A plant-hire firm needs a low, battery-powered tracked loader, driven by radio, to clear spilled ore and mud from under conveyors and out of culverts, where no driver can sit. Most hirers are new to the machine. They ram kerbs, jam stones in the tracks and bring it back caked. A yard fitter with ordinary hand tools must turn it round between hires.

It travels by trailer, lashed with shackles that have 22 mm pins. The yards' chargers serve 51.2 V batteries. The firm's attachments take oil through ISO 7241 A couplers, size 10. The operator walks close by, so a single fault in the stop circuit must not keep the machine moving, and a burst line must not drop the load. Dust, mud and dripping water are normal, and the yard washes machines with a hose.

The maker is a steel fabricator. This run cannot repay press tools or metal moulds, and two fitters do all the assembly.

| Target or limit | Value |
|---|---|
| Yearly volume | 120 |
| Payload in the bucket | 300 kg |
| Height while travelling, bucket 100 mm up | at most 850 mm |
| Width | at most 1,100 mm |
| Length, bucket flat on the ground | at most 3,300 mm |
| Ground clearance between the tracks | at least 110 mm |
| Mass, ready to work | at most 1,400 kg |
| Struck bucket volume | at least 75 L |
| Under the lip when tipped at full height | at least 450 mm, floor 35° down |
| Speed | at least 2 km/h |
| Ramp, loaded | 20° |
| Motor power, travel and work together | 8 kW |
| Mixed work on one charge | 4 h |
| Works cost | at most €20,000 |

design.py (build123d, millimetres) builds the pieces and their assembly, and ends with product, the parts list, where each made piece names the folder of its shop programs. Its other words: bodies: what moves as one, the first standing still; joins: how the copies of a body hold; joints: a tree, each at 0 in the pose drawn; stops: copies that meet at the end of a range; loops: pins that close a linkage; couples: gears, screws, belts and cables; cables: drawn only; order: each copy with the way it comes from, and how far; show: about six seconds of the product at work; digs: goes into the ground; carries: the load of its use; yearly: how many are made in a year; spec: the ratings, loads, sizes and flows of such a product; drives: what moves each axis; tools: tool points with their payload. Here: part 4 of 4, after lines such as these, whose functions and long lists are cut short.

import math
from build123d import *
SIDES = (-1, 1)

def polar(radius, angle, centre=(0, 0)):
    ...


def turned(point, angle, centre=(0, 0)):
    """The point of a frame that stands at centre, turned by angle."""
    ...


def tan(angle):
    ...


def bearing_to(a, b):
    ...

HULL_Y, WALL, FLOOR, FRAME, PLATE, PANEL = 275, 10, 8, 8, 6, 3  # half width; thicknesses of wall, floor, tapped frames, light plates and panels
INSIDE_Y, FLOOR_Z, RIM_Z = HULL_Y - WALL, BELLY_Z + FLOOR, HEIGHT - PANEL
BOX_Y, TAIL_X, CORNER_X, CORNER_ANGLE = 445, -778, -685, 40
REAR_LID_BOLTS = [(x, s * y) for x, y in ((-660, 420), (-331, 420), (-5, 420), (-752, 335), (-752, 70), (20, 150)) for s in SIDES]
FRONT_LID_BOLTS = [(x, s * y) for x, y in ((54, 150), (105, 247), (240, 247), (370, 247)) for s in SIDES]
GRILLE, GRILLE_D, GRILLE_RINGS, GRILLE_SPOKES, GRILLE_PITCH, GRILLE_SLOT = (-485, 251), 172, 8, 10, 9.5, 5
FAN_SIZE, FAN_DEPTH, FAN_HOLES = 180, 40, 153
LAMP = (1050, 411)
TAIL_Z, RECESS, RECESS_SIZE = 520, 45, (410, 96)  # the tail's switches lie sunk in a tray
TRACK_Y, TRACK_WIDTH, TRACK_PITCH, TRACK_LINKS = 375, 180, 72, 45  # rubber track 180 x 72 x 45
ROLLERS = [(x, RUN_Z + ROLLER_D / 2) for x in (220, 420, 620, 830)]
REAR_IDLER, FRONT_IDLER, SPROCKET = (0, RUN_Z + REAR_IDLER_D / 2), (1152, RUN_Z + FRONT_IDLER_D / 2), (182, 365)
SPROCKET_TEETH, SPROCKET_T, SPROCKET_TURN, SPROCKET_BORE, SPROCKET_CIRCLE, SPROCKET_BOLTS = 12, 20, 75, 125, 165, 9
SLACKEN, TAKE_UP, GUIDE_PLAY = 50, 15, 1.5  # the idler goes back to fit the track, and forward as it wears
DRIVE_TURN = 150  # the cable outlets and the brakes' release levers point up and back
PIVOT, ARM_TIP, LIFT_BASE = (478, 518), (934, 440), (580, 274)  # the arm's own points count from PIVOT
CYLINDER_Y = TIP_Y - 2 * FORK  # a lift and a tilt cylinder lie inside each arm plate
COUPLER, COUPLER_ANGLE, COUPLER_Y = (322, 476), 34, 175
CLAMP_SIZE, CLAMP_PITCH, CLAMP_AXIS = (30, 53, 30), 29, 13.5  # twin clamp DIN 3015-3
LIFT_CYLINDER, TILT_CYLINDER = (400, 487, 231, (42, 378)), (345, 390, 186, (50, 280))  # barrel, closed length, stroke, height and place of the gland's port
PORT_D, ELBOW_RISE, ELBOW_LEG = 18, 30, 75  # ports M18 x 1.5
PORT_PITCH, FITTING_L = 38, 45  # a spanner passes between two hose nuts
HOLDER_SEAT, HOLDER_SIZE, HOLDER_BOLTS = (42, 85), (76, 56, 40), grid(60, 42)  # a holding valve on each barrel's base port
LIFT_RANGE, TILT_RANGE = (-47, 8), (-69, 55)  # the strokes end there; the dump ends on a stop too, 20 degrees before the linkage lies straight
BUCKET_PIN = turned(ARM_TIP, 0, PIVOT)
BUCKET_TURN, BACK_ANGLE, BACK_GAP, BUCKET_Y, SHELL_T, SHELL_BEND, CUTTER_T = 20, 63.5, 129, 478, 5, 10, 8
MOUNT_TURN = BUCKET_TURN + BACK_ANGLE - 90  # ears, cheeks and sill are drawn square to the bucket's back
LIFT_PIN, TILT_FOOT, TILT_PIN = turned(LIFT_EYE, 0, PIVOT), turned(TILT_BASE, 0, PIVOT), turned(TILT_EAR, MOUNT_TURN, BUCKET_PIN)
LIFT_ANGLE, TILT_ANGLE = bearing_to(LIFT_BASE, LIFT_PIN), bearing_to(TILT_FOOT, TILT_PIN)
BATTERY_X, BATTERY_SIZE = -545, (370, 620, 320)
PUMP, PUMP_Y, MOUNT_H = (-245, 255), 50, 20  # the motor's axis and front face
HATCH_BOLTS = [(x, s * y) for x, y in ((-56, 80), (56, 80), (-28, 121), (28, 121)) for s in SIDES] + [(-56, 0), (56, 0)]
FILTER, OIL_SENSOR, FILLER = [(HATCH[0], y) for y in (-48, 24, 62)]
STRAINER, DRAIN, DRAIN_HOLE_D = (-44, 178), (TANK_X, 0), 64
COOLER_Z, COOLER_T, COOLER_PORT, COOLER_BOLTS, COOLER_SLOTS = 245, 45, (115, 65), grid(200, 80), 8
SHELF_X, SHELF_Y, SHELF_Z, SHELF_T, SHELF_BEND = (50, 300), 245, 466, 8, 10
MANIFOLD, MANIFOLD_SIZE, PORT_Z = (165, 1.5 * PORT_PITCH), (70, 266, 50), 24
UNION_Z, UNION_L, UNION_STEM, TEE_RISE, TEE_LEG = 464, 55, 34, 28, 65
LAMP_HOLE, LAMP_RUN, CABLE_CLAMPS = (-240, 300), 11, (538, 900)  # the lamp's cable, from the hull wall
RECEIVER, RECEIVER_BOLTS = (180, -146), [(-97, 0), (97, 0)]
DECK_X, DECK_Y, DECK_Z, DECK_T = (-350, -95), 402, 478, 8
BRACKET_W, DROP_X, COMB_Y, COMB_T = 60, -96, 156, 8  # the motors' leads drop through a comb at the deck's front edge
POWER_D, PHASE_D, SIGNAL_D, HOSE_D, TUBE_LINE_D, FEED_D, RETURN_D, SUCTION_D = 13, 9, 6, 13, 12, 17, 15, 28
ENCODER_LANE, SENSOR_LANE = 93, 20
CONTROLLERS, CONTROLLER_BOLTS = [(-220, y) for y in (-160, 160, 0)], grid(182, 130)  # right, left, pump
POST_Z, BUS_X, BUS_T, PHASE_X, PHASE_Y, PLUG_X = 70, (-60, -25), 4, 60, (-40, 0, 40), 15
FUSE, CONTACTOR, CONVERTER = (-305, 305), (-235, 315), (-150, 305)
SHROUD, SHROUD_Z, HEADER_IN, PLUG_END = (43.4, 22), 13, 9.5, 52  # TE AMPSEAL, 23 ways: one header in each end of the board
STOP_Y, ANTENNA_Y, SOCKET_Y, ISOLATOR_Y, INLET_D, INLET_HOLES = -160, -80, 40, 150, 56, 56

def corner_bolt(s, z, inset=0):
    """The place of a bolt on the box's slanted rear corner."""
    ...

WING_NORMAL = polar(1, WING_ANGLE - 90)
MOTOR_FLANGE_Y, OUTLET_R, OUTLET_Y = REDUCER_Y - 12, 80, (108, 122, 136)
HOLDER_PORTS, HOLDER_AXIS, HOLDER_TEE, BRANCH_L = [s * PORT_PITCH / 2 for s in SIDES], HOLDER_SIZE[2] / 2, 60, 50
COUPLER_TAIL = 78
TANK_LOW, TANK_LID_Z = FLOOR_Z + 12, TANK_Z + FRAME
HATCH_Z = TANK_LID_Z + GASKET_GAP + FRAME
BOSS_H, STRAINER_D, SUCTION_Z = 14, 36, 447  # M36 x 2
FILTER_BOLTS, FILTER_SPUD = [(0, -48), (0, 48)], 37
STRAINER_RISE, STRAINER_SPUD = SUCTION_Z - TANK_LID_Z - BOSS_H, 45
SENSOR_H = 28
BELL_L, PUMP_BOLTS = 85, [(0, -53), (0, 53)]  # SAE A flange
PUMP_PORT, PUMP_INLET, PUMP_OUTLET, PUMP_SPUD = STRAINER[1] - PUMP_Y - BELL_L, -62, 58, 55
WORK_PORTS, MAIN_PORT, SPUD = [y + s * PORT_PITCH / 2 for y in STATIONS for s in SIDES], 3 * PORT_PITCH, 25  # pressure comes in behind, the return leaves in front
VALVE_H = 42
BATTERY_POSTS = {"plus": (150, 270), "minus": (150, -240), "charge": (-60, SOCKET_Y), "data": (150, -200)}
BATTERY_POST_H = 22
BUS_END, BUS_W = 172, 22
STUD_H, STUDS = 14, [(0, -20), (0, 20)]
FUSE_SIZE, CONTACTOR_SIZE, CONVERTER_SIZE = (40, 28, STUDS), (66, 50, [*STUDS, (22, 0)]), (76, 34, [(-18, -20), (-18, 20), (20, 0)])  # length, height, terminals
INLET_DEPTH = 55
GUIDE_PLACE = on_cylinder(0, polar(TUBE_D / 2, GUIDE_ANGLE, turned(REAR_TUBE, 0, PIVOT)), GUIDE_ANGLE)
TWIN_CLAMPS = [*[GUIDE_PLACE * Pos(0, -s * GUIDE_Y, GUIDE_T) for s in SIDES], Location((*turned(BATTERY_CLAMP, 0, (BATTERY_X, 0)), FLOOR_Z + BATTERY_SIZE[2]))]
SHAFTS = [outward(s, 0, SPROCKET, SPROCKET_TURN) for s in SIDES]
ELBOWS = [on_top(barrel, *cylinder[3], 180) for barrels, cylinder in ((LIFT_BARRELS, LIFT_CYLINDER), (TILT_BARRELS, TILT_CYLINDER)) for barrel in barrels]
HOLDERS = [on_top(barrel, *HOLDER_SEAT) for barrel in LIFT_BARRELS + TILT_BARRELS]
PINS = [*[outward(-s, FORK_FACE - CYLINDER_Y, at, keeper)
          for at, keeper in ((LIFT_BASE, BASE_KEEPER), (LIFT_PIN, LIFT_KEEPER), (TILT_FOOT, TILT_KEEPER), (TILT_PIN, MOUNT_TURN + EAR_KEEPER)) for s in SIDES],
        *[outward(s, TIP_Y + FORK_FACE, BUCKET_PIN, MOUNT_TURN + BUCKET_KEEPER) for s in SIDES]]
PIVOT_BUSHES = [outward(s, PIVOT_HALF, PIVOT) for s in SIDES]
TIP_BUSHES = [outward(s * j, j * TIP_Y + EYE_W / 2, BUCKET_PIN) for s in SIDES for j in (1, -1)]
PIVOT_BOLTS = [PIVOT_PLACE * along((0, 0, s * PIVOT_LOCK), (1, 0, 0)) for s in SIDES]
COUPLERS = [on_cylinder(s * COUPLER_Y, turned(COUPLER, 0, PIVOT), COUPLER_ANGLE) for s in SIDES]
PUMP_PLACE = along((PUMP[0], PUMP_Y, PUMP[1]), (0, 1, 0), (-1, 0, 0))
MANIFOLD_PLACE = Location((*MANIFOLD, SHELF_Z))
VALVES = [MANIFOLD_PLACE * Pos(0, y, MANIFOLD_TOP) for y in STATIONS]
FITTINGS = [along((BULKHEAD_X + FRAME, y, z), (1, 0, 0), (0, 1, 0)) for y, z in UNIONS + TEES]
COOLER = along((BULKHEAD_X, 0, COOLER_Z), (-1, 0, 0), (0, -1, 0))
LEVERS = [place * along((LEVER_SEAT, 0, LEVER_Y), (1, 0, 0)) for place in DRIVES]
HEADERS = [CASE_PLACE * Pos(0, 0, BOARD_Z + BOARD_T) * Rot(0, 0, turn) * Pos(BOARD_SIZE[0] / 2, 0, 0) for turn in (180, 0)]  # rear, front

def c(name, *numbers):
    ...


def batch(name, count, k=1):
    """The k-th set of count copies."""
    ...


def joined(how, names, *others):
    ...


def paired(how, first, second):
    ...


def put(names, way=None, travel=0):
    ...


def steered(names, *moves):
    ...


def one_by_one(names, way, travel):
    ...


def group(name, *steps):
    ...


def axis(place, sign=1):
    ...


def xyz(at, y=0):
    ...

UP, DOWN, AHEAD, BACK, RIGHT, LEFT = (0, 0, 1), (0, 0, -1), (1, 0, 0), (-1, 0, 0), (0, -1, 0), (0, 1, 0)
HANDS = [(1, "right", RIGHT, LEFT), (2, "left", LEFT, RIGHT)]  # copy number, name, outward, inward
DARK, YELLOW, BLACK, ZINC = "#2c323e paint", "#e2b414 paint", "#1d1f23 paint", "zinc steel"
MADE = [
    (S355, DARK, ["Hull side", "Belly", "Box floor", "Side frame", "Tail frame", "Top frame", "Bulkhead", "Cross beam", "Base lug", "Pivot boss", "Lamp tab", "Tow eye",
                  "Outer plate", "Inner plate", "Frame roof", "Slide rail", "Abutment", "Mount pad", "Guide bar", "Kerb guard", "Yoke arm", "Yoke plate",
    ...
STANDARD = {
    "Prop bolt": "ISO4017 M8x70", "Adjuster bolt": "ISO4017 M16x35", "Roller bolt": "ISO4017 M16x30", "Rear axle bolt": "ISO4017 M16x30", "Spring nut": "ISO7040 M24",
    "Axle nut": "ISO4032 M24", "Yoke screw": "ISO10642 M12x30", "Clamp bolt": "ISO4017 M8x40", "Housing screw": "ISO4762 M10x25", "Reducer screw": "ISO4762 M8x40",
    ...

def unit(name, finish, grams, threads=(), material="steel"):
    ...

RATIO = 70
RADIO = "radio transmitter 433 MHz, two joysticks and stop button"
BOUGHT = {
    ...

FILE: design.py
    "Transmitter base": unit(RADIO, "#2a2a2e plastic", 900, material="PA6"), "Transmitter top": unit(RADIO, "#f29a28 plastic", 350, material="PA6"),
    "Transmitter controls": unit(RADIO, "#2f3a4c plastic", 350, material="PA6"), "Transmitter stop": unit(RADIO, "#c0281e plastic", 20, material="PA6"),
    "Transmitter guard": unit(RADIO, "stainless steel", 70),
}
pieces = {name: {"folder": name.lower().replace(" ", "_"), "material": material, "finish": finish} for material, finish, names in MADE for name in names}
pieces.update({name: {"bought": size, "finish": ZINC} for name, size in STANDARD.items()}, **BOUGHT)

# ---------------------------------------------------------------- bodies and joints
SHELL, MAIN = c("Bucket shell"), c("Cross tube")
ARM_PIECES = [*c("Pivot tube"), *c("Hose guide"), *batch("Lift lug", 4), *batch("Tip bush", 4), *batch("Pin seal", 6),
              *[n for name in ("Arm plate", "Cross tube", "Tip boss", "Twin clamp", "Clamp bolt", "Dump stop", "Coupler tab", "Pivot bush", "Coupler", "Coupler cap",
                               "Coupler nut") for n in batch(name, 2)]]
BUCKET_PIECES = [*SHELL, *c("Cutting edge"), *c("Mount sill"), *c("Back beam"), *c("Top beam"),
                 *[n for name in ("Bucket side", "Side cutter", "Mount cheek", "Outer ear", "Inner ear", "Tilt ear") for n in batch(name, 2)]]
ARM_PINS, BUCKET_PINS = (3, 4, 5, 6), (7, 8, 9, 10)
HOLDING_VALVES = [*batch("Holding valve", 2), *c("Tilt holding valve"), *c("Left tilt holding valve")]


def pin_sets(numbers):
    return [n for name in ("Pin", "Keeper", "Keeper bolt", "Grease nipple") for n in c(name, *numbers)]


def hinge(name, on, moves, at, y=0, **more):
    """All hinges lie across the machine. Wheels turn forward, arm and bucket upward."""
    return {"name": name, "type": "hinge", "on": on, "moves": moves, "at": xyz(at, y), "axis": list(RIGHT if "range" in more else LEFT), **more}


def stroke(name, cylinder, foot, eye, y):
    length = math.dist(foot, eye)
    return {"name": f"{name} stroke", "type": "slide", "on": f"{name} barrel", "moves": f"{name} rod", "at": xyz(eye, y), "axis": xyz(polar(1, bearing_to(foot, eye))),
            "range": [cylinder[1] - length, cylinder[1] + cylinder[2] - length]}


bodies = {"frame": c("Belly"), "arm": ARM_PIECES + pin_sets(ARM_PINS), "bucket": BUCKET_PIECES + pin_sets(BUCKET_PINS)}
joints = [hinge("lift", "frame", "arm", PIVOT, range=list(LIFT_RANGE)), hinge("tilt", "arm", "bucket", BUCKET_PIN, range=list(TILT_RANGE))]
loops, couples, drives = [], [], []
stops = [{"joint": "tilt", "at": TILT_RANGE[0], "between": ["Inner ear-1", "Dump stop-1"]}]
joins = [
    *joined("weld", batch("Hull side", 2), c("Belly"), c("Box floor"), c("Bulkhead"), c("Cross beam"), c("Top frame")),
    *joined("weld", c("Belly"), c("Box floor"), c("Bulkhead"), c("Cross beam")),
    *joined("weld", [*batch("Side frame", 2), *c("Tail frame")], c("Box floor"), c("Top frame")),
    *joined("weld", c("Cross beam"), batch("Base lug", 4)), *paired("weld", batch("Hull side", 2), batch("Pivot boss", 2)), ["Lamp tab-1", "Hull side-1", "weld"],
    *joined("weld", batch("Arm plate", 2), c("Pivot tube"), batch("Cross tube", 2)), *joined("weld", MAIN, batch("Lift lug", 4)),
    *paired("weld", batch("Arm plate", 2) * 3, batch("Tip boss", 2) + batch("Coupler tab", 2) + batch("Dump stop", 2)), ["Hose guide-1", "Cross tube-2", "weld"],
    *joined("press", c("Pivot tube"), batch("Pivot bush", 2)), *paired("press", c("Tip boss", 1, 1, 2, 2), batch("Tip bush", 4)),
    *paired("press", batch("Pivot bush", 2) + batch("Tip bush", 4), batch("Pin seal", 6)),
    *paired("press", batch("Coupler", 2), batch("Coupler cap", 2)), *paired("weld", batch("Pin", 10), batch("Keeper", 10)),
    *joined("weld", SHELL, batch("Bucket side", 2), c("Cutting edge"), c("Mount sill"), batch("Mount cheek", 2), batch("Inner ear", 2), batch("Tilt ear", 2)),
    *joined("weld", c("Back beam"), SHELL, batch("Inner ear", 2), batch("Tilt ear", 2)), *joined("weld", c("Top beam"), SHELL, batch("Bucket side", 2)),
    *joined("weld", c("Cutting edge"), batch("Bucket side", 2)), *joined("weld", c("Mount sill"), batch("Mount cheek", 2), batch("Inner ear", 2)),
    *paired("weld", batch("Bucket side", 2) + batch("Mount cheek", 2), batch("Side cutter", 2) + batch("Outer ear", 2)),
    *joined("weld", c("Tank body"), batch("Tank end", 2), c("Tank lid"), c("Tank boss", 2)), *joined("weld", c("Tank lid") + c("Tank front"), batch("Tank end", 2)),
    *joined("weld", c("Tank front"), c("Tank body"), c("Tank lid")), ["Tank boss-1", "Tank lid-1", "weld"],
    *joined("weld", c("Belly"), c("Tow eye", 1, 2)), *joined("weld", c("Tail frame"), c("Tow eye", 3, 4, 5, 6)),
    *joined("weld", c("Rear panel"), c("Switch tray"), batch("Tray end", 2)), *joined("weld", c("Switch tray"), batch("Tray end", 2)),
    *joined("solder", c("Logic board"), batch("Header", 2)), *paired("press", batch("Bus bolt", 6), batch("Terminal boot", 6)),
    *joined("weld", c("Hull side"), batch("Cable clamp", 2)), ["Transmitter base-1", "Rear lid-1", "rests"],
]
WHEEL_SETS = [*zip(batch("Roller", 8), batch("Roller axle", 8)), *zip(batch("Rear idler", 2), batch("Rear axle", 2)), *zip(batch("Front idler", 2), batch("Idler axle", 2))]
INNERS, OUTERS = [[batch(f"Bearing {race}", 2, k) for k in range(1, 9)] + [batch(f"{wheel} bearing {race}", 2, k) for wheel in ("Rear", "Idler") for k in (1, 2)]
                  for race in ("inner", "outer")]
SEALS = [batch("Wheel seal", 2, k) for k in range(1, 11)] + [batch("Idler seal", 2, k) for k in (1, 2)]
for (wheel, axle), inners, outers, seals in zip(WHEEL_SETS, INNERS, OUTERS, SEALS):
    joins += joined("press", [wheel], outers, seals) + joined("press", [axle], inners)

for k, hand, out, _ in HANDS:
    s, track, sprocket, front = SIDES[k - 1], f"Track-{k}", f"{hand} sprocket", 10 + k
    bodies[sprocket] = [*[f"{name}-{k}" for name in ("Sprocket", "Hub", "Drive shaft", "Hub washer", "Castle nut", "Split pin", "Lock nut",
                                                     "Reducer carrier")],
                        *batch("Sprocket bolt", SPROCKET_BOLTS, k), *batch("Taper cone", 2, k), *batch("Carrier key", 2, k), *batch("Hub key", 2, k)]
    bodies[f"{hand} rotor"] = [f"{name}-{k}" for name in ("Motor rotor", "Reducer sun", "Brake disc")]
    bodies[f"{hand} yoke"] = [*[f"{name}-{k}" for name in ("Yoke plate", "Recoil spring", "Adjuster ram", "Spring nut", "Idler axle")], *batch("Yoke arm", 2, k),
                              *batch("Yoke screw", 2, k), *INNERS[front - 1], *batch("Dust cap", 2, front), *batch("Axle shim", 2, 8 + k)]
    joints += [hinge(sprocket, "frame", sprocket, SPROCKET, s * TRACK_Y), hinge(f"{hand} rotor", "frame", f"{hand} rotor", SPROCKET, s * MOTOR_FLANGE_Y),
               {"name": f"{hand} tensioner", "type": "slide", "on": "frame", "moves": f"{hand} yoke", "at": xyz(FRONT_IDLER, s * TRACK_Y), "axis": list(AHEAD),
                "range": [-SLACKEN, TAKE_UP], "holds_by": [f"Adjuster barrel-{k}", f"Adjuster ram-{k}"]}]
    for kind, cylinder, number, on, foot, moves, eye in (("Lift", LIFT_CYLINDER, k, "frame", LIFT_BASE, "arm", LIFT_PIN),
                                                         ("Tilt", TILT_CYLINDER, 2 + k, "arm", TILT_FOOT, "bucket", TILT_PIN)):
        name = f"{hand} {kind.lower()}"
        bodies[f"{name} barrel"] = c(f"{kind} barrel", k) + [HOLDING_VALVES[number - 1]] + c("Elbow", number) + batch("Holder screw", 4, number)
        bodies[f"{name} rod"] = c(f"{kind} rod", k)
        joints += [hinge(f"{name} swing", on, f"{name} barrel", foot, s * CYLINDER_Y), stroke(name, cylinder, foot, eye, s * CYLINDER_Y)]
        loops.append({"between": [f"{name} rod", moves], "at": xyz(eye, s * CYLINDER_Y), "axis": list(LEFT)})
    stops += [{"joint": f"{hand} tensioner", "at": at, "between": [f"Adjuster barrel-{k}", f"Adjuster ram-{k}"]} for at in (-SLACKEN, TAKE_UP)]
    couples.append({"follows": f"{hand} rotor", "drive": sprocket, "ratio": RATIO, "between": [f"Reducer sun-{k}", f"Reducer carrier-{k}"], "unit": True})
    for name, number, at, on in [*[(f"roller {j + 1}", 4 * k - 3 + j, at, "frame") for j, at in enumerate(ROLLERS)], ("rear idler", 8 + k, REAR_IDLER, "frame"),
                                 ("front idler", front, FRONT_IDLER, f"{hand} yoke")]:
        name, wheel = f"{hand} {name}", WHEEL_SETS[number - 1][0]
        bodies[name] = [wheel, *OUTERS[number - 1], *SEALS[number - 1]]
        joints.append(hinge(name, on, name, at, s * TRACK_Y))
        couples.append({"follows": name, "drive": sprocket, "between": [wheel, f"Sprocket-{k}"], "belt": track})
    # 8 Nm x 70 x 0.9 gives 500 Nm, and a turn on the spot on concrete takes 480. The controller limits the peak to what keys and reducer bear
    drives.append({"joint": sprocket, "by": [f"Track motor-{k}", f"Motor rotor-{k}"], "rated": 500, "peak": 700, "speed": 257, "brake": True})
    plates = [f"Inner plate-{k}", f"Outer plate-{k}"]
    joins += [*joined("weld", plates, c("Frame roof", k), c("Abutment", k)), *joined("weld", plates[:1], batch("Mount pad", 3, k), batch("Guide bar", 2, 2 * k - 1)),
              *joined("weld", plates[1:], batch("Guide bar", 2, 2 * k), c("Kerb guard", k)), *joined("weld", c("Yoke plate", k), batch("Yoke arm", 2, k)),
              [f"Slide rail-{k}", f"Frame roof-{k}", "weld"], *paired("press", batch("Mount pad", 3, k)[::2], batch("Pad pin", 2, k)),
              *joined("press", c("Drive shaft", k), batch("Taper cone", 2, k)), *joined("press", c("Bearing housing", k), batch("Taper cup", 2, k), c("Shaft seal", k))]

# At the relief pressure of 100 bar each piston pushes 31 kN and pulls 21.5 kN. The two lift cylinders work on a lever of 192 to 264.
# Both cylinders of a pair drive, though one is named. Their brakes are the counterbalance valves on the barrels, which also meter a load that runs ahead.
drives += [{"joint": "lift", "by": ["Lift barrel-1", "Lift rod-1"], "rated": 7000, "peak": 11000, "speed": 10, "brake": True},
           {"joint": "tilt", "by": ["Tilt barrel-1", "Tilt rod-1"], "rated": 1300, "peak": 4500, "speed": 28, "brake": True}]


# ---------------------------------------------------------------- order of assembly
def wheel_steps(k, out, inward):
    wheel, axle = WHEEL_SETS[k - 1]
    steps = [put([wheel]), put([axle], out, 190)]
    for inner, outer, seal, cap, way in zip(INNERS[k - 1], OUTERS[k - 1], SEALS[k - 1], batch("Dust cap", 2, k), (out, inward)):
        steps += [put([inner, outer], way, 80), put([seal], way, 60), put([cap], way, 60)]
    return group(f"wheel {k}", *steps)


def track_frame_steps(k, hand, out, inward):
    def both_sides(name, number, travel):
        return [put(c(name, 2 * number - 1), out, travel), put(c(name, 2 * number), inward, travel)]
    rollers = range(4 * k - 3, 4 * k + 1)
    return [
        group(f"{hand} outer plate", put(c("Outer plate", k)), put(batch("Guide bar", 2, 2 * k), inward, 30), put(c("Kerb guard", k), out, 30)),
        *[wheel_steps(number, out, inward) for number in (*rollers, 8 + k, 10 + k)],
        group(f"{hand} rear wheel", put([f"@wheel {8 + k}"]), put(c("Shim ring", k), out, 50)),
        group(f"{hand} adjuster", put(c("Adjuster barrel", k) + c("Adjuster ram", k)), put(c("Recoil spring", k), AHEAD, 220)),
        group(f"{hand} tensioner", put(c("Yoke plate", k)), *both_sides("Yoke arm", k, 30), put([f"@{hand} adjuster"], BACK, 80), put(c("Spring nut", k), AHEAD, 40),
              put([f"@wheel {10 + k}"], AHEAD, 200), put(batch("Axle shim", 2, 8 + k), AHEAD, 70), *both_sides("Yoke screw", k, 40)),
        group(f"{hand} track frame", put(c("Inner plate", k)), put(batch("Mount pad", 3, k), inward, 30), put(batch("Guide bar", 2, 2 * k - 1), out, 30),
              put(c("Abutment", k), out, 30), put(c("Frame roof", k), UP, 60), put(c("Slide rail", k), UP, 40), put([f"@{hand} outer plate"], out, 60),
              put(batch("Pad pin", 2, k), inward, 30), put([f"@{hand} tensioner"], AHEAD, 700), put(c("Adjuster bolt", k), BACK, 45),
              *[step for number in rollers for step in (put([f"@wheel {number}"], DOWN, 160), put(batch("Axle shim", 2, number), DOWN, 70), *both_sides("Roller bolt", number, 40))],
              put([f"@{hand} rear wheel"], BACK, 200), put(c("Rear shim", k), BACK, 100), put(c("Rear axle bolt", k), inward, 40),
              put(c("Axle washer", k), out, 40), put(c("Axle nut", k), out, 40)),
        put([f"@{hand} track frame"], out, 250), steered(batch("Frame bolt", 6, k), (0, 60 * inward[1], 0), (0, 0, 480)),
    ]


def drive_steps(k, hand, out, inward):
    def parts(*names):
        return [f"{name}-{k}" for name in names]

    def keys(name):
        return [put([key], xyz(polar(s, SPROCKET_TURN)), 20) for key, s in zip(batch(name, 2, k), (1, -1))]
    return [
        # The taper bearings come apart. The outer cone is pressed against the shaft's collar and both cups into the bare housing;
        # the inner cone goes on last, with the shaft's end on the anvil, and the lock nut sets the play
        group(f"{hand} shaft", put(parts("Drive shaft")), put(c("Taper cone", 2 * k - 1), inward, 140)),
        group(f"{hand} drive", put(parts("Bearing housing")), put(c("Taper cup", 2 * k - 1), out, 50), put(c("Taper cup", 2 * k), inward, 50),
              put([f"@{hand} shaft"], out, 160), put(c("Taper cone", 2 * k), inward, 100), put(parts("Lock nut"), inward, 85),
              put(parts("Shaft seal"), out, 120), *keys("Carrier key"), put(parts("Reducer", "Reducer carrier", "Reducer sun"), inward, 75),
              put(batch("Reducer screw", 6, k), out, 50), put(parts("Track motor", "Motor rotor"), inward, 50), put(batch("Motor screw", 4, k), inward, 35),
              put(parts("Brake", "Brake disc"), inward, 60), put(batch("Brake screw", 3, k), inward, 55), put(parts("Encoder"), inward, 20),
              put(batch("Encoder screw", 2, k), inward, 30)),
        put([f"@{hand} drive"], out, 300), put(batch("Housing screw", 6, k), out, 35), *keys("Hub key"),
        group(f"{hand} sprocket", put(parts("Hub")), put(parts("Sprocket"), inward, 40), put(batch("Sprocket bolt", SPROCKET_BOLTS, k), out, 45)),
        put([f"@{hand} sprocket"], out, 110), put(parts("Hub washer"), out, 45), put(parts("Castle nut"), out, 40),
        put(parts("Split pin"), axis(SHAFTS[k - 1] * Rot(90, 0, 0)), 70),
    ]


def pin_steps(*numbers, reach=78, then=()):
    return [step for k in numbers for step in (
        group(f"pin {k}", put(c("Pin", k)), put(c("Keeper", k), axis(PINS[k - 1]), 20), put(c("Grease nipple", k), axis(PINS[k - 1]), 15)),
        steered([f"@pin {k}"], Vector(axis(PINS[k - 1])) * reach, *then), put(c("Keeper bolt", k), axis(PINS[k - 1]), 25))]


def cylinder_steps(name, k, number, way):
    top = axis(HOLDERS[number - 1])
    return [group(f"cylinder {number}", put(c(f"{name} barrel", k) + c(f"{name} rod", k)), put(c("Elbow", number), top, 20), put([HOLDING_VALVES[number - 1]], top, 60),
                  put(batch("Holder screw", 4, number), top, 55)),
            put([f"@cylinder {number}"], way, 500)]


def each_side(name, travel, count=1, inward=False):
    return [put(batch(name, count, k), way_in if inward else way_out, travel) for k, _, way_out, way_in in HANDS]


BEHIND_BUCKET, WING_WAY, COUPLER_WAY = xyz(polar(-1, MOUNT_TURN)), xyz(WING_NORMAL), xyz(polar(1, COUPLER_ANGLE))
order = [
    # hull weldment; the base lugs are welded to their beam and reamed in line before the walls hide them
    put(c("Belly")), group("lift base", put(c("Cross beam")), put(batch("Base lug", 4), UP, 80)), put(["@lift base"], UP, 200),
    *each_side("Hull side", 60), put(c("Bulkhead"), UP, 480), *each_side("Pivot boss", 30, inward=True),
    put(c("Box floor"), BACK, 350), *each_side("Side frame", 40), put(c("Tail frame"), BACK, 120), put(c("Top frame"), UP, 40), put(c("Lamp tab"), UP, 40),
    put(batch("Cable clamp", 2), LEFT, 30), put(c("Tow eye", 1, 2), AHEAD, 30), put(c("Tow eye", 3, 4, 5, 6), BACK, 30),
    # what is fixed to bulkhead and nose
    put(batch("Bulkhead union", 4) + batch("Bulkhead tee", 2), AHEAD, 45), put(batch("Bulkhead nut", 6), BACK, 35), put(c("Cable grommet"), AHEAD, 20),
    steered(c("Oil cooler"), (-45, 0, 0), (0, 0, 460)), steered(batch("Cooler screw", 4), (-120, 0, 0), (0, 0, 460)),
    steered(c("Arm prop"), (-20, 0, 0), (0, 0, 150)), put(batch("Prop bolt", 2), AHEAD, 75),
    # undercarriage and drives
    *[step for hand in HANDS for step in track_frame_steps(*hand) + drive_steps(*hand)],
    {"put": batch("Track", 2), "in_place": "wound"}, *each_side("Round cover", 30), *each_side("Cover bolt", 20, 2),
    # hydraulic supply
    group("tank", put(c("Tank body")), put(c("Tank front"), AHEAD, 30), *each_side("Tank end", 60), put(c("Tank boss", 2), DOWN, 30), put(c("Tank lid"), UP, 30),
          put(c("Tank boss"), UP, 30), put(c("Strainer"), UP, 260), put(c("Drain plug"), DOWN, 20), put(c("Tank gasket"), UP, 20), put(c("Tank cover"), UP, 20),
          put(batch("Hatch bolt", len(HATCH_BOLTS)), UP, 25), put(c("Oil sensor"), UP, 140)),
    steered(["@tank"], (0, 0, 10), (-160, 0, 0), (0, 0, 500)), steered(batch("Tank bolt", 4), (0, 0, 30), (-200, 0, 0), (0, 0, 480)),
    put(batch("Brake lever", 2), axis(LEVERS[0]), 20),
    steered(batch("Shelf bracket", 2), (0, 0, 15), (-420, 0, 0), (0, 0, 200)), *each_side("Shelf bolt", 25, 2),
    steered(c("Valve shelf"), (0, 0, 15), (-360, 0, 0), (0, 0, 200)), put(batch("Shelf screw", 4), UP, 25),
    group("valve block", put(c("Manifold")), put(batch("Valve", 3), UP, 20), put(batch("Valve screw", 12), UP, 60)),
    steered(["@valve block"], (20, 0, 0), (0, 0, 200)), put(batch("Manifold screw", 2), UP, 65),
    put(c("Receiver"), UP, 150), put(batch("Receiver screw", 2), UP, 150),
    put(c("Return filter"), UP, 360), put(batch("Filter bolt", 2), UP, 25), put(c("Filler"), UP, 270), put(batch("Rubber mount", 4), UP, 20),
    group("pump set", put(c("Pump motor")), put(c("Coupling"), LEFT, 90), put(c("Gear pump"), LEFT, 50), put(batch("Pump screw", 2), LEFT, 40)),
    put(["@pump set"], UP, 460), put(batch("Foot bolt", 4), UP, 460),
    # arm and bucket
    *[step for k in (1, 2) for step in cylinder_steps("Lift", k, k, xyz(polar(1, LIFT_ANGLE))) + pin_steps(k, reach=105, then=[(0, 0, 500)])],
    # the lugs are welded to their tube and reamed in line before the arm plates hide them; the four bush seats are reamed in line once the arm is welded
    group("lug tube", put(MAIN), *one_by_one(c("Lift lug", 1, 2), RIGHT, 130), *one_by_one(c("Lift lug", 3, 4), LEFT, 130)),
    group("arm", put(["@lug tube"]), put(c("Arm plate", 1), RIGHT, 40), put(c("Cross tube", 2), LEFT, 40), put(c("Pivot tube"), LEFT, 40), put(c("Arm plate", 2), LEFT, 40),
          *each_side("Tip boss", 50), *each_side("Dump stop", 30, inward=True),
          put(c("Hose guide"), axis(GUIDE_PLACE), 40), put(batch("Coupler tab", 2), xyz(polar(1, COUPLER_ANGLE + 90)), 100),
          *[put([name], axis(place), 50) for names in (batch("Pivot bush", 2) + batch("Tip bush", 4), batch("Pin seal", 6)) for name, place in zip(names, PIVOT_BUSHES + TIP_BUSHES)],
          put(batch("Coupler", 2), COUPLER_WAY, 90), put(batch("Coupler nut", 2), [-v for v in COUPLER_WAY], 85), put(batch("Coupler cap", 2), COUPLER_WAY, 20)),
    put(["@arm"], xyz(polar(1, LIFT_ANGLE)), 400), put(c("Pivot pin"), RIGHT, 570), put(batch("Pivot bolt", 2), axis(PIVOT_BOLTS[0]), 90),
    put(batch("Pivot nut", 2), axis(PIVOT_BOLTS[0], -1), 15), put(c("Grease nipple", 11), RIGHT, 15), put(c("Grease nipple", 12), LEFT, 15), *pin_steps(3, 4),
    *[step for k in (1, 2) for step in cylinder_steps("Tilt", k, 2 + k, UP) + pin_steps(4 + k)],
    # the hoses come made up, and are laid into the open clamps
    put(batch("Twin clamp", 2), axis(GUIDE_PLACE), 20), put(batch("Clamp bolt", 2), axis(GUIDE_PLACE), 45),
    # the bucket's ears are welded with a bar through their holes, and reamed from the sides
    group("bucket", put(SHELL), put(c("Cutting edge"), AHEAD, 40), put(c("Top beam"), xyz(polar(1, MOUNT_TURN)), 100),
          *each_side("Bucket side", 30), *each_side("Side cutter", 30), put(c("Mount sill"), BEHIND_BUCKET, 40),
          put(c("Back beam"), BEHIND_BUCKET, 100), put(batch("Tilt ear", 2), BEHIND_BUCKET, 100),
          put(batch("Mount cheek", 2), BEHIND_BUCKET, 100), put(batch("Inner ear", 2), BEHIND_BUCKET, 100),
          *each_side("Outer ear", 30)),
    put(["@bucket"], AHEAD, 200), *pin_steps(*BUCKET_PINS),
    # electrics, and the battery last
    put(c("Lamp"), RIGHT, 30), put(c("Lamp bolt"), LEFT, 30), *each_side("Fan", 60, inward=True), *each_side("Fan screw", 55, 4, True),
    *[step for k, _, out, inward in HANDS for step in (
        steered(c("Deck bracket", k), Vector(inward) * 30, (0, 0, 320)), steered(batch("Wing bolt", 2, k), Vector(WING_WAY) * -45, Vector(inward) * 70, (0, 0, 300)),
        steered(batch("Wing nut", 2, k), Vector(WING_WAY) * 25, Vector(out) * 120))],
    group("board", put(c("Logic board")), put(batch("Header", 2), UP, 20)),
    group("logic box", put(c("Case")), put(["@board"], UP, 50), put(batch("Board screw", 4), UP, 45), put(c("Case lid"), UP, 20), put(batch("Case screw", 4), UP, 20)),
    group("deck", put(c("Deck")), put(batch("Controller", 3), UP, 20), put(batch("Controller screw", 12), UP, 30), put(batch("Bus bar", 2), UP, 20),
          put(batch("Bus bolt", 6), UP, 25), put(batch("Terminal boot", 6), UP, 20), put(c("Cable comb"), UP, 20), put(batch("Comb screw", 4), UP, 25),
          put(c("Fuse") + c("Contactor") + c("Converter") + ["@logic box"], UP, 20), put(batch("Deck screw", 8), UP, 20)),
    put(["@deck"], UP, 150), put(batch("Deck bolt", 4), UP, 25), put(c("Battery"), UP, 480), put(batch("Battery bolt", 4), UP, 25),
    put(c("Twin clamp", 3), UP, 20), put(c("Clamp bolt", 3), UP, 45), put(c("Harness plug", 1), BACK, 20), put(c("Harness plug", 2), AHEAD, 20),
    # covers
    group("rear panel", put(c("Rear panel")), put(c("Switch tray"), AHEAD, 20), put(batch("Tray end", 2), AHEAD, 50),
          put(c("Stop button") + c("Antenna") + c("Charge socket") + c("Isolator"), BACK, 110), put(batch("Panel nut", 2), AHEAD, 60),
          put(batch("Inlet screw", 8), BACK, 25), put(batch("Inlet nut", 8), AHEAD, 20)),
    put(["@rear panel"], BACK, 120), put(batch("Tail bolt", 6), BACK, 20), *each_side("Filter mat", 20), put(c("Right panel"), RIGHT, 100), put(c("Left panel"), LEFT, 100),
    *[step for k, _, out, _ in HANDS for step in (put(batch("Panel bolt", 11, k)[:8], out, 20), put(batch("Panel bolt", 11, k)[8:], axis(corner_bolt(SIDES[k - 1], 0)), 20))],
    put(c("Rear lid") + c("Front lid"), UP, 40), put(batch("Lid bolt", len(REAR_LID_BOLTS + FRONT_LID_BOLTS)), UP, 20),
    put([*c("Transmitter base"), *c("Transmitter top"), *c("Transmitter controls"), *c("Transmitter stop"), *batch("Transmitter guard", 2)], UP, 40),
]

# ---------------------------------------------------------------- cables and hoses
# 51.2 V, 200 A: battery, fuse, isolator, contactor, plus bar, three controllers, minus bar, battery (35 mm2). The charge socket goes to the battery's own port.
# Each controller (80 A, 150 A peak) feeds its motor by three leads of 16 mm2 and reads its encoder or Hall sensors and thermistor by one screened cable.
# 24 V, 10 A: converter, fed behind the isolator, to the logic board. Its low-side switches run the two side fans and the cooler's (0.5 A each) and the lamp (0.4 A);
#   the receiver takes 0.1 A. The oil's level switch and thermistor go to one analogue input.
# 24 V safe, 6 A: two force-guided relays in series feed the contactor coil (0.4 A), the two brakes (0.8 A each) and the six valve coils (1.1 A each, three at a time).
#   Each is held in through a contact of its own in the stop button and in the receiver. Either one, opening, cuts all three motors, applies the brakes and centres the valves.
#   The board reads both channels and both relays' break contacts, and lets them in again only after a start from the transmitter.
# 5 V, 0.1 A: the board's own regulator, for its controller and the CAN bus to receiver, motor controllers and battery.
#   All leads reach the board by two sealed plugs, which are keyed differently; a suppressor guards the bus at each.
# Oil, 16 L/min at 100 bar: tank, strainer, pump, manifold, three valves, bulkhead fittings, holding valves, cylinders and couplers, and back by cooler and return filter.
#   The pump turns only while a valve is open, and its speed sets the cylinders' speed. Hoses are SAE 100R17, DN 8 and DN 10; fixed lines are steel pipe.
# Air: both side fans blow in through filter mats. It passes battery, controllers, pump, tank and track motors, and leaves by the oil cooler and the bulkhead's slots.
#   The box is not watertight: its floor drains, and the battery, controllers and logic box are sealed each in itself.
RED, ORANGE, SHEATH, HOSE = "#c0281e plastic", "#f07818 plastic", "black plastic", "black rubber"
HOSE_BEND, FEED_BEND, LOOP_Z, LOOP_BACK = 55, 65, 277, 17


def laid(radius, corners, body="frame"):
    """Points and directions along straights that are joined by bends."""
    points = [Vector(corner) for corner in corners]
    ways = [(b - a).normalized() for a, b in zip(points, points[1:])]
    marks = [(points[0], ways[0])]
    for corner, before, after in zip(points[1:], ways, ways[1:]):
        reach = radius * tan(before.get_angle(after) / 2)
        marks += [(corner - before * reach, before), (corner + after * reach, after)]
    return [[body, list(at), list(way)] for at, way in [*marks, (points[-1], ways[-1])]]


def cable(d, finish, *corners, body="frame", radius=None):
    return {"d": d, "finish": finish, "through": laid(radius or 3.3 * d, corners, body)}


def hose(*runs):
    """A hose from body to body; it hangs free between the runs."""
    return {"d": HOSE_D, "finish": HOSE, "through": [mark for body, corners in runs for mark in laid(HOSE_BEND, corners, body)]}


def spot(place, *point):
    return tuple((place * Pos(*point)).position)


def terminal(at, size, k):
    return *turned(size[2][k], 0, at), DECK_Z + size[1] + STUD_H


def above(point, z):
    return *point[:2], z

def way_in(plug, column, row):
    """Where a lead leaves the rear or front plug, and the corner behind that; columns count along y, and row 0 is the upper one."""
    y, z = column * 8 * (-1 if plug == 0 else 1), SHROUD_Z + 4.5 - 9 * row
    return spot(HEADERS[plug], PLUG_END, y, z), spot(HEADERS[plug], PLUG_END + 21 + 8 * row, y, z)


def from_front(column, row, y, *corners):
    """A signal cable that rises behind the front plug, and runs across the hull to y at a height of its own."""
    end, corner = way_in(1, column, row)
    top = above(corner, 562 - 7 * column)
    return cable(SIGNAL_D, SHEATH, end, corner, top, (top[0], y, top[2]), *[(*at, top[2])[:3] for at in corners])


def from_rear(column, z, x, *corners):
    """A signal cable that turns up behind the rear plug, and runs forward over the case to x."""
    end, corner = way_in(0, column, 0)
    return cable(SIGNAL_D, SHEATH, end, corner, above(corner, z), (x, corner[1], z), *corners)


def battery_post(name):
    return *turned(BATTERY_POSTS[name], 0, (BATTERY_X, 0)), FLOOR_Z + BATTERY_SIZE[2] + BATTERY_POST_H


def outlet(radius, y, turn=DRIVE_TURN):
    return xyz(polar(radius, turn, SPROCKET), y)


def controller_plug(y):
    return CONTROLLERS[0][0] + PLUG_X, y, DECK_Z + POST_Z


def clamped(k, s, reach):
    """A point on the line through one half of a twin clamp."""
    return spot(TWIN_CLAMPS[k], reach, s * CLAMP_PITCH / 2, CLAMP_AXIS)


def port(y, beyond=0):
    """At or in front of one of the manifold's front ports."""
    return spot(MANIFOLD_PLACE, MANIFOLD_SIZE[0] / 2 + SPUD + beyond, y, PORT_Z)


PLUS_X, MINUS_X, PHASE_OUT = [CONTROLLERS[0][0] + x for x in (*BUS_X, PHASE_X + 9)]
LUG_Z, LUG_Y, PHASE_Z, UNDER_Z, SIGNAL_Z = DECK_Z + POST_Z + BUS_T + POWER_D / 2, CONTROLLERS[1][1] + BUS_W / 2, DECK_Z + POST_Z - 5, 438, 447
TRAY_X, INLET_X = TAIL_X + RECESS, TAIL_X + RECESS + INLET_DEPTH
FUSE_IN, FUSE_OUT = [terminal(FUSE, FUSE_SIZE, k) for k in range(2)]
MAIN_OUT, MAIN_IN, COIL = [terminal(CONTACTOR, CONTACTOR_SIZE, k) for k in range(3)]
CONVERTER_MINUS, CONVERTER_PLUS, CONVERTER_OUT = [terminal(CONVERTER, CONVERTER_SIZE, k) for k in range(3)]
PUMP_BOX_Z, FAN_Y, FAN_TOP, RECEIVER_X = PUMP[1] + 108, BOX_Y - PANEL - FRAME - FAN_DEPTH / 2, GRILLE[1] + FAN_SIZE / 2, RECEIVER[0] - 89
LAMP_Y, RETURN_Y = LAMP_RUN - INSIDE_Y, MANIFOLD[1] + MAIN_PORT
DOWN_X, FORWARD_X = [way_in(1, 0, row)[1][0] for row in (0, 1)]
ISOLATOR_LEADS = [[(INLET_X, clamped(2, s, 0)[1], TAIL_Z), (INLET_X + 24, clamped(2, s, 0)[1], TAIL_Z), clamped(2, s, -38), clamped(2, s, 45)] for s in SIDES]
STOP_LEAD, RIGHT_FAN_LEAD, LEFT_FAN_LEAD = way_in(0, 1, 1), way_in(0, -1, 1), way_in(0, 0, 1)
cables = [
    cable(POWER_D, RED, battery_post("plus"), above(battery_post("plus"), 566), above(FUSE_IN, 566), FUSE_IN),
    cable(POWER_D, RED, *ISOLATOR_LEADS[1], (-420, FUSE_OUT[1], 566), above(FUSE_OUT, 566), FUSE_OUT),
    cable(POWER_D, RED, *ISOLATOR_LEADS[0], (-455, 200, 584), (-400, MAIN_IN[1], 584), above(MAIN_IN, 586), MAIN_IN),
    cable(POWER_D, RED, (MAIN_OUT[0], MAIN_OUT[1] - 8, MAIN_OUT[2] - 6), (MAIN_OUT[0], 266, MAIN_OUT[2] - 6), (PLUS_X, 205, LUG_Z), (PLUS_X, LUG_Y, LUG_Z)),
    cable(POWER_D, SHEATH, battery_post("minus"), above(battery_post("minus"), LUG_Z), (MINUS_X, BATTERY_POSTS["minus"][1], LUG_Z), (MINUS_X, -LUG_Y, LUG_Z)),
    *[cable(PHASE_D, finish, (INLET_X, y, TAIL_Z), (battery_post("charge")[0], y, TAIL_Z), (battery_post("charge")[0], y, battery_post("charge")[2]))
      for finish, y in ((RED, SOCKET_Y + 6), (SHEATH, SOCKET_Y - 6))],
    cable(4, RED, (MAIN_IN[0] + 8, MAIN_IN[1], MAIN_IN[2] - 2), above(CONVERTER_PLUS, MAIN_IN[2] + 6), CONVERTER_PLUS),
    cable(4, SHEATH, (MINUS_X, LUG_Y, LUG_Z), (MINUS_X, 200, LUG_Z), above(CONVERTER_MINUS, LUG_Z), CONVERTER_MINUS),
    from_rear(1, 574, -228, (-228, 200, 574), above(COIL, 574), COIL),
    from_rear(0, 566, controller_plug(0)[0], above(controller_plug(-172), 574), controller_plug(-172)),
    from_rear(-1, 574, CONVERTER_OUT[0], (CONVERTER_OUT[0], -215, 584), above(CONVERTER_OUT, 584), CONVERTER_OUT),
    cable(SIGNAL_D, SHEATH, STOP_LEAD[0], (-420, *STOP_LEAD[1][1:]), (-620, STOP_Y - 85, TAIL_Z), (-650, STOP_Y, TAIL_Z), (TRAY_X + 50, STOP_Y, TAIL_Z)),
    cable(SIGNAL_D, SHEATH, RIGHT_FAN_LEAD[0], (-420, *RIGHT_FAN_LEAD[1][1:]), (GRILLE[0], -FAN_Y, 470), (GRILLE[0], -FAN_Y, FAN_TOP)),
    cable(SIGNAL_D, SHEATH, LEFT_FAN_LEAD[0], (-440, *LEFT_FAN_LEAD[1][1:]), (GRILLE[0], -280, 465), (GRILLE[0], FAN_Y, 465), (GRILLE[0], FAN_Y, FAN_TOP)),
    cable(4, SHEATH, (TRAY_X + 18, ANTENNA_Y, TAIL_Z), (-20, ANTENNA_Y, TAIL_Z), (40, -120, 505), (RECEIVER_X, -120, 505)),
    *[cable(SIGNAL_D, SHEATH, controller_plug(a), above(controller_plug(a), 572), above(controller_plug(b), 572), controller_plug(b)) for a, b in ((-138, -20), (0, 138))],
    cable(SIGNAL_D, SHEATH, battery_post("data"), above(battery_post("data"), 584), (-280, -146, 584), above(controller_plug(-146), 584), controller_plug(-146)),
    *[cable(PHASE_D, ORANGE, (PHASE_OUT, y, PHASE_Z), (DROP_X, y, PHASE_Z), (DROP_X, y, UNDER_Z), (PUMP[0], y, UNDER_Z), (PUMP[0], y, PUMP_BOX_Z)) for y in PHASE_Y],
    cable(SIGNAL_D, SHEATH, controller_plug(SENSOR_LANE), above(controller_plug(SENSOR_LANE), 574), (DROP_X, SENSOR_LANE, 574), (DROP_X, SENSOR_LANE, UNDER_Z),
          (PUMP[0], SENSOR_LANE, UNDER_Z), (PUMP[0], SENSOR_LANE, PUMP_BOX_Z)),
    from_front(2, 0, -248, (DOWN_X, -248, 250), (260, -248, 250), (320, *LAMP_HOLE), (440, *LAMP_HOLE), (520, LAMP_Y, LAMP_HOLE[1]), (950, LAMP_Y, LAMP_HOLE[1]),
               (LAMP[0], LAMP_Y, LAMP[1] - 20), (LAMP[0], -HULL_Y, LAMP[1] - 20)),
    from_front(0, 0, -20, OIL_SENSOR, (*OIL_SENSOR, HATCH_Z + SENSOR_H)),
    from_front(2, 1, -229, (FORWARD_X, -229, 235), (321, -229, 235), (321, -FAN_SIZE / 2, 235)),
    from_front(1, 1, -195, (0, -195), (45, -195, 500), (RECEIVER_X, -195, 500)),
    *[from_front(-k, 1, valve.position.Y, (0, valve.position.Y), spot(valve, -110, 0, VALVE_H + 10), spot(valve, -31, 0, VALVE_H + 10)) for k, valve in enumerate(VALVES)],
    cable(SUCTION_D, HOSE, spot(PUMP_PLACE, PUMP_INLET, PUMP_SPUD, BELL_L + PUMP_PORT), (PUMP[0] - PUMP_INLET, STRAINER[1], SUCTION_Z),
          (STRAINER[0] - STRAINER_SPUD, STRAINER[1], SUCTION_Z)),
    cable(FEED_D, HOSE, spot(PUMP_PLACE, PUMP_OUTLET, PUMP_SPUD, BELL_L + PUMP_PORT), (PUMP[0] - PUMP_OUTLET, STRAINER[1], 400), (-150, 238, 425), (-40, 238, 480),
          (35, RETURN_Y, SHELF_Z + PORT_Z), spot(MANIFOLD_PLACE, -MANIFOLD_SIZE[0] / 2 - SPUD, MAIN_PORT, PORT_Z), radius=FEED_BEND),
]
COOLER_IN, COOLER_OUT = [spot(COOLER, s * COOLER_PORT[0], COOLER_PORT[1], COOLER_T / 2) for s in SIDES]
cables += [
    cable(RETURN_D, ZINC, port(MAIN_PORT), (COOLER_IN[0], RETURN_Y, SHELF_Z + PORT_Z), (COOLER_IN[0], RETURN_Y, COOLER_IN[2]), COOLER_IN),
    cable(RETURN_D, ZINC, COOLER_OUT, (COOLER_OUT[0], -RETURN_Y, COOLER_OUT[2]), (COOLER_OUT[0], -RETURN_Y, 535), (70, -RETURN_Y, 535), (FILTER[0], -RETURN_Y, SHELF_Z + PORT_Z),
          (FILTER[0], FILTER[1] - FILTER_SPUD, SHELF_Z + PORT_Z)),
    *[cable(TUBE_LINE_D, ZINC, port(y), port(y, 33 if k > 3 else 65), spot(fitting, 0, 0, -UNION_STEM - 36), spot(fitting, 0, 0, -UNION_STEM))
      for k, (y, fitting) in enumerate(zip(WORK_PORTS, FITTINGS))],
]


def over_pivot(k):
    """The runs to both sides of a hose's free length under the arm's pivot: out of its union, and through its clamp."""
    clamp, half_of_it = divmod(k, 2)
    return ("frame", [spot(FITTINGS[k], 0, 0, UNION_L), spot(FITTINGS[k], 0, 0, UNION_L + 20)]), [clamped(clamp, -SIDES[half_of_it], reach) for reach in (-25, 65)]


for k, hand, _, _ in HANDS:
    s, lift, tilt = SIDES[k - 1], HOLDERS[k - 1], HOLDERS[k + 1]
    for y, motor_y in zip(PHASE_Y, OUTLET_Y):
        start, lane = s * (CONTROLLERS[1][1] + y), s * motor_y
        cables.append(cable(PHASE_D, ORANGE, (PHASE_OUT, start, PHASE_Z), (PHASE_OUT + 16 + y / 4, start, PHASE_Z), (DROP_X, lane, PHASE_Z), (DROP_X, lane, UNDER_Z),
                            outlet(146, lane), outlet(OUTLET_R, lane)))
    cables += [
        cable(SIGNAL_D, SHEATH, outlet(23, s * 17, 125), outlet(100, s * 17, 125), (50, s * ENCODER_LANE, SIGNAL_Z), (DROP_X, s * ENCODER_LANE, SIGNAL_Z),
              (DROP_X, s * ENCODER_LANE, 572), above(controller_plug(s * 156), 572), controller_plug(s * 156)),
        from_front(-s, 0, s * 101, (DOWN_X, s * 101, SIGNAL_Z), (70, s * 101, SIGNAL_Z), outlet(87, s * 32, 110), outlet(55, s * 32, 110)),
    ]
    for name, holder, elbow in (("lift", lift, ELBOWS[k - 1]), ("tilt", tilt, ELBOWS[k + 1])):
        face = spot(holder, HOLDER_SIZE[0] / 2, 0, HOLDER_AXIS)
        cables.append(cable(TUBE_LINE_D, BLACK, spot(elbow, ELBOW_LEG, 0, ELBOW_RISE), spot(elbow, ELBOW_LEG + 14, 0, ELBOW_RISE),
                            Vector(face) - Plane(elbow).x_dir * 14, face, body=f"{hand} {name} barrel"))
    # each lift hose hangs in a loop from its tee to the same port of both holding valves; on the left the upper hose passes behind the lower
    for tee, y in zip(FITTINGS[4:], HOLDER_PORTS):
        leg, end = spot(tee, s * TEE_LEG, 0, TEE_RISE), -HOLDER_SIZE[0] / 2 - FITTING_L
        lane, start, drop = s * CYLINDER_Y + y, [leg], leg[0]
        if (hand, y) == ("left", HOLDER_PORTS[0]):
            start, drop = [leg, spot(tee, s * (TEE_LEG + 8), 0, TEE_RISE)], leg[0] - LOOP_BACK
        cables.append(hose(("frame", [*start, (drop, lane, leg[2]), (drop, lane, LOOP_Z), (leg[0] + HOSE_BEND + 0.5, lane, LOOP_Z)]),
                           (f"{hand} lift barrel", [spot(lift, end - 0.5, y, HOLDER_AXIS), spot(lift, end, y, HOLDER_AXIS)])))
    # each tilt hose feeds the tee on one holding valve, and a pipe leads on to the same port of the other
    run, guide = over_pivot(k - 1)
    fed = HOLDER_PORTS[k - 1]
    branch = [spot(tilt, fed, -s * HOLDER_TEE, HOLDER_AXIS - BRANCH_L - 5 - beyond) for beyond in (10, 0)]
    cables.append(hose(run, ("arm", [guide[0], clamped(0, -s, 150), (900, s * 60, 842)]), (f"{hand} tilt barrel", branch)))
    cables.append({"d": TUBE_LINE_D, "finish": BLACK, "through": [
        [f"{hand} tilt barrel", list(spot(tilt, fed, -s * (HOLDER_TEE + BRANCH_L), HOLDER_AXIS)), [0, -s, 0]],
        [f"{HANDS[2 - k][1]} tilt barrel", list(spot(HOLDERS[4 - k], fed, s * (HOLDER_SIZE[1] / 2 + FITTING_L), HOLDER_AXIS)), [0, -s, 0]]]})
    run, guide = over_pivot(1 + k)
    cables.append(hose(run, ("arm", [guide[0], clamped(1, -s, 75), spot(COUPLERS[k - 1], 0, 0, -COUPLER_TAIL - 70), spot(COUPLERS[k - 1], 0, 0, -COUPLER_TAIL)])))

product = {
    "name": "Remote-controlled tracked loader", "yearly": 120,
    "pieces": pieces, "bodies": bodies, "joins": joins, "joints": joints, "stops": stops, "loops": loops, "couples": couples, "drives": drives, "cables": cables, "order": order,
    "tools": [{"on": "Bucket shell-1", "at": xyz(turned((330, -50), BUCKET_TURN, BUCKET_PIN)), "payload_kg": 300}],
    "carries": [{"on": SHELL, "newtons": 2950}],
    "digs": BUCKET_PIECES,
    "show": [{"move": {"lift": -45, "tilt": 26}, "seconds": 1.5}, {"move": {"right sprocket": 360, "left sprocket": 360}, "seconds": 1.2}, {"move": {"tilt": 53}, "seconds": 0.8},
             {"move": {"lift": 7, "tilt": 8, "right sprocket": 0, "left sprocket": 0}, "seconds": 1.6}, {"move": {"right sprocket": 180, "left sprocket": -180}, "seconds": 0.7},
             {"move": {"tilt": -68}, "seconds": 0.9}, {"move": {"lift": 0, "tilt": 0}, "seconds": 0.8}],
    "spec": {"grams": 1200000, "volts": 51.2, "watts": 8000,
             # through the tank, from under the return filter to the strainer; the rest of the oil's way lies in hoses and bought units
             "flows": [{"of": "oil", "bar": 0.1, "in": [*FILTER, HATCH_Z - 160], "out": [STRAINER[0], STRAINER[1] - 25, TANK_LOW + 40], "bore": 19}]},
}
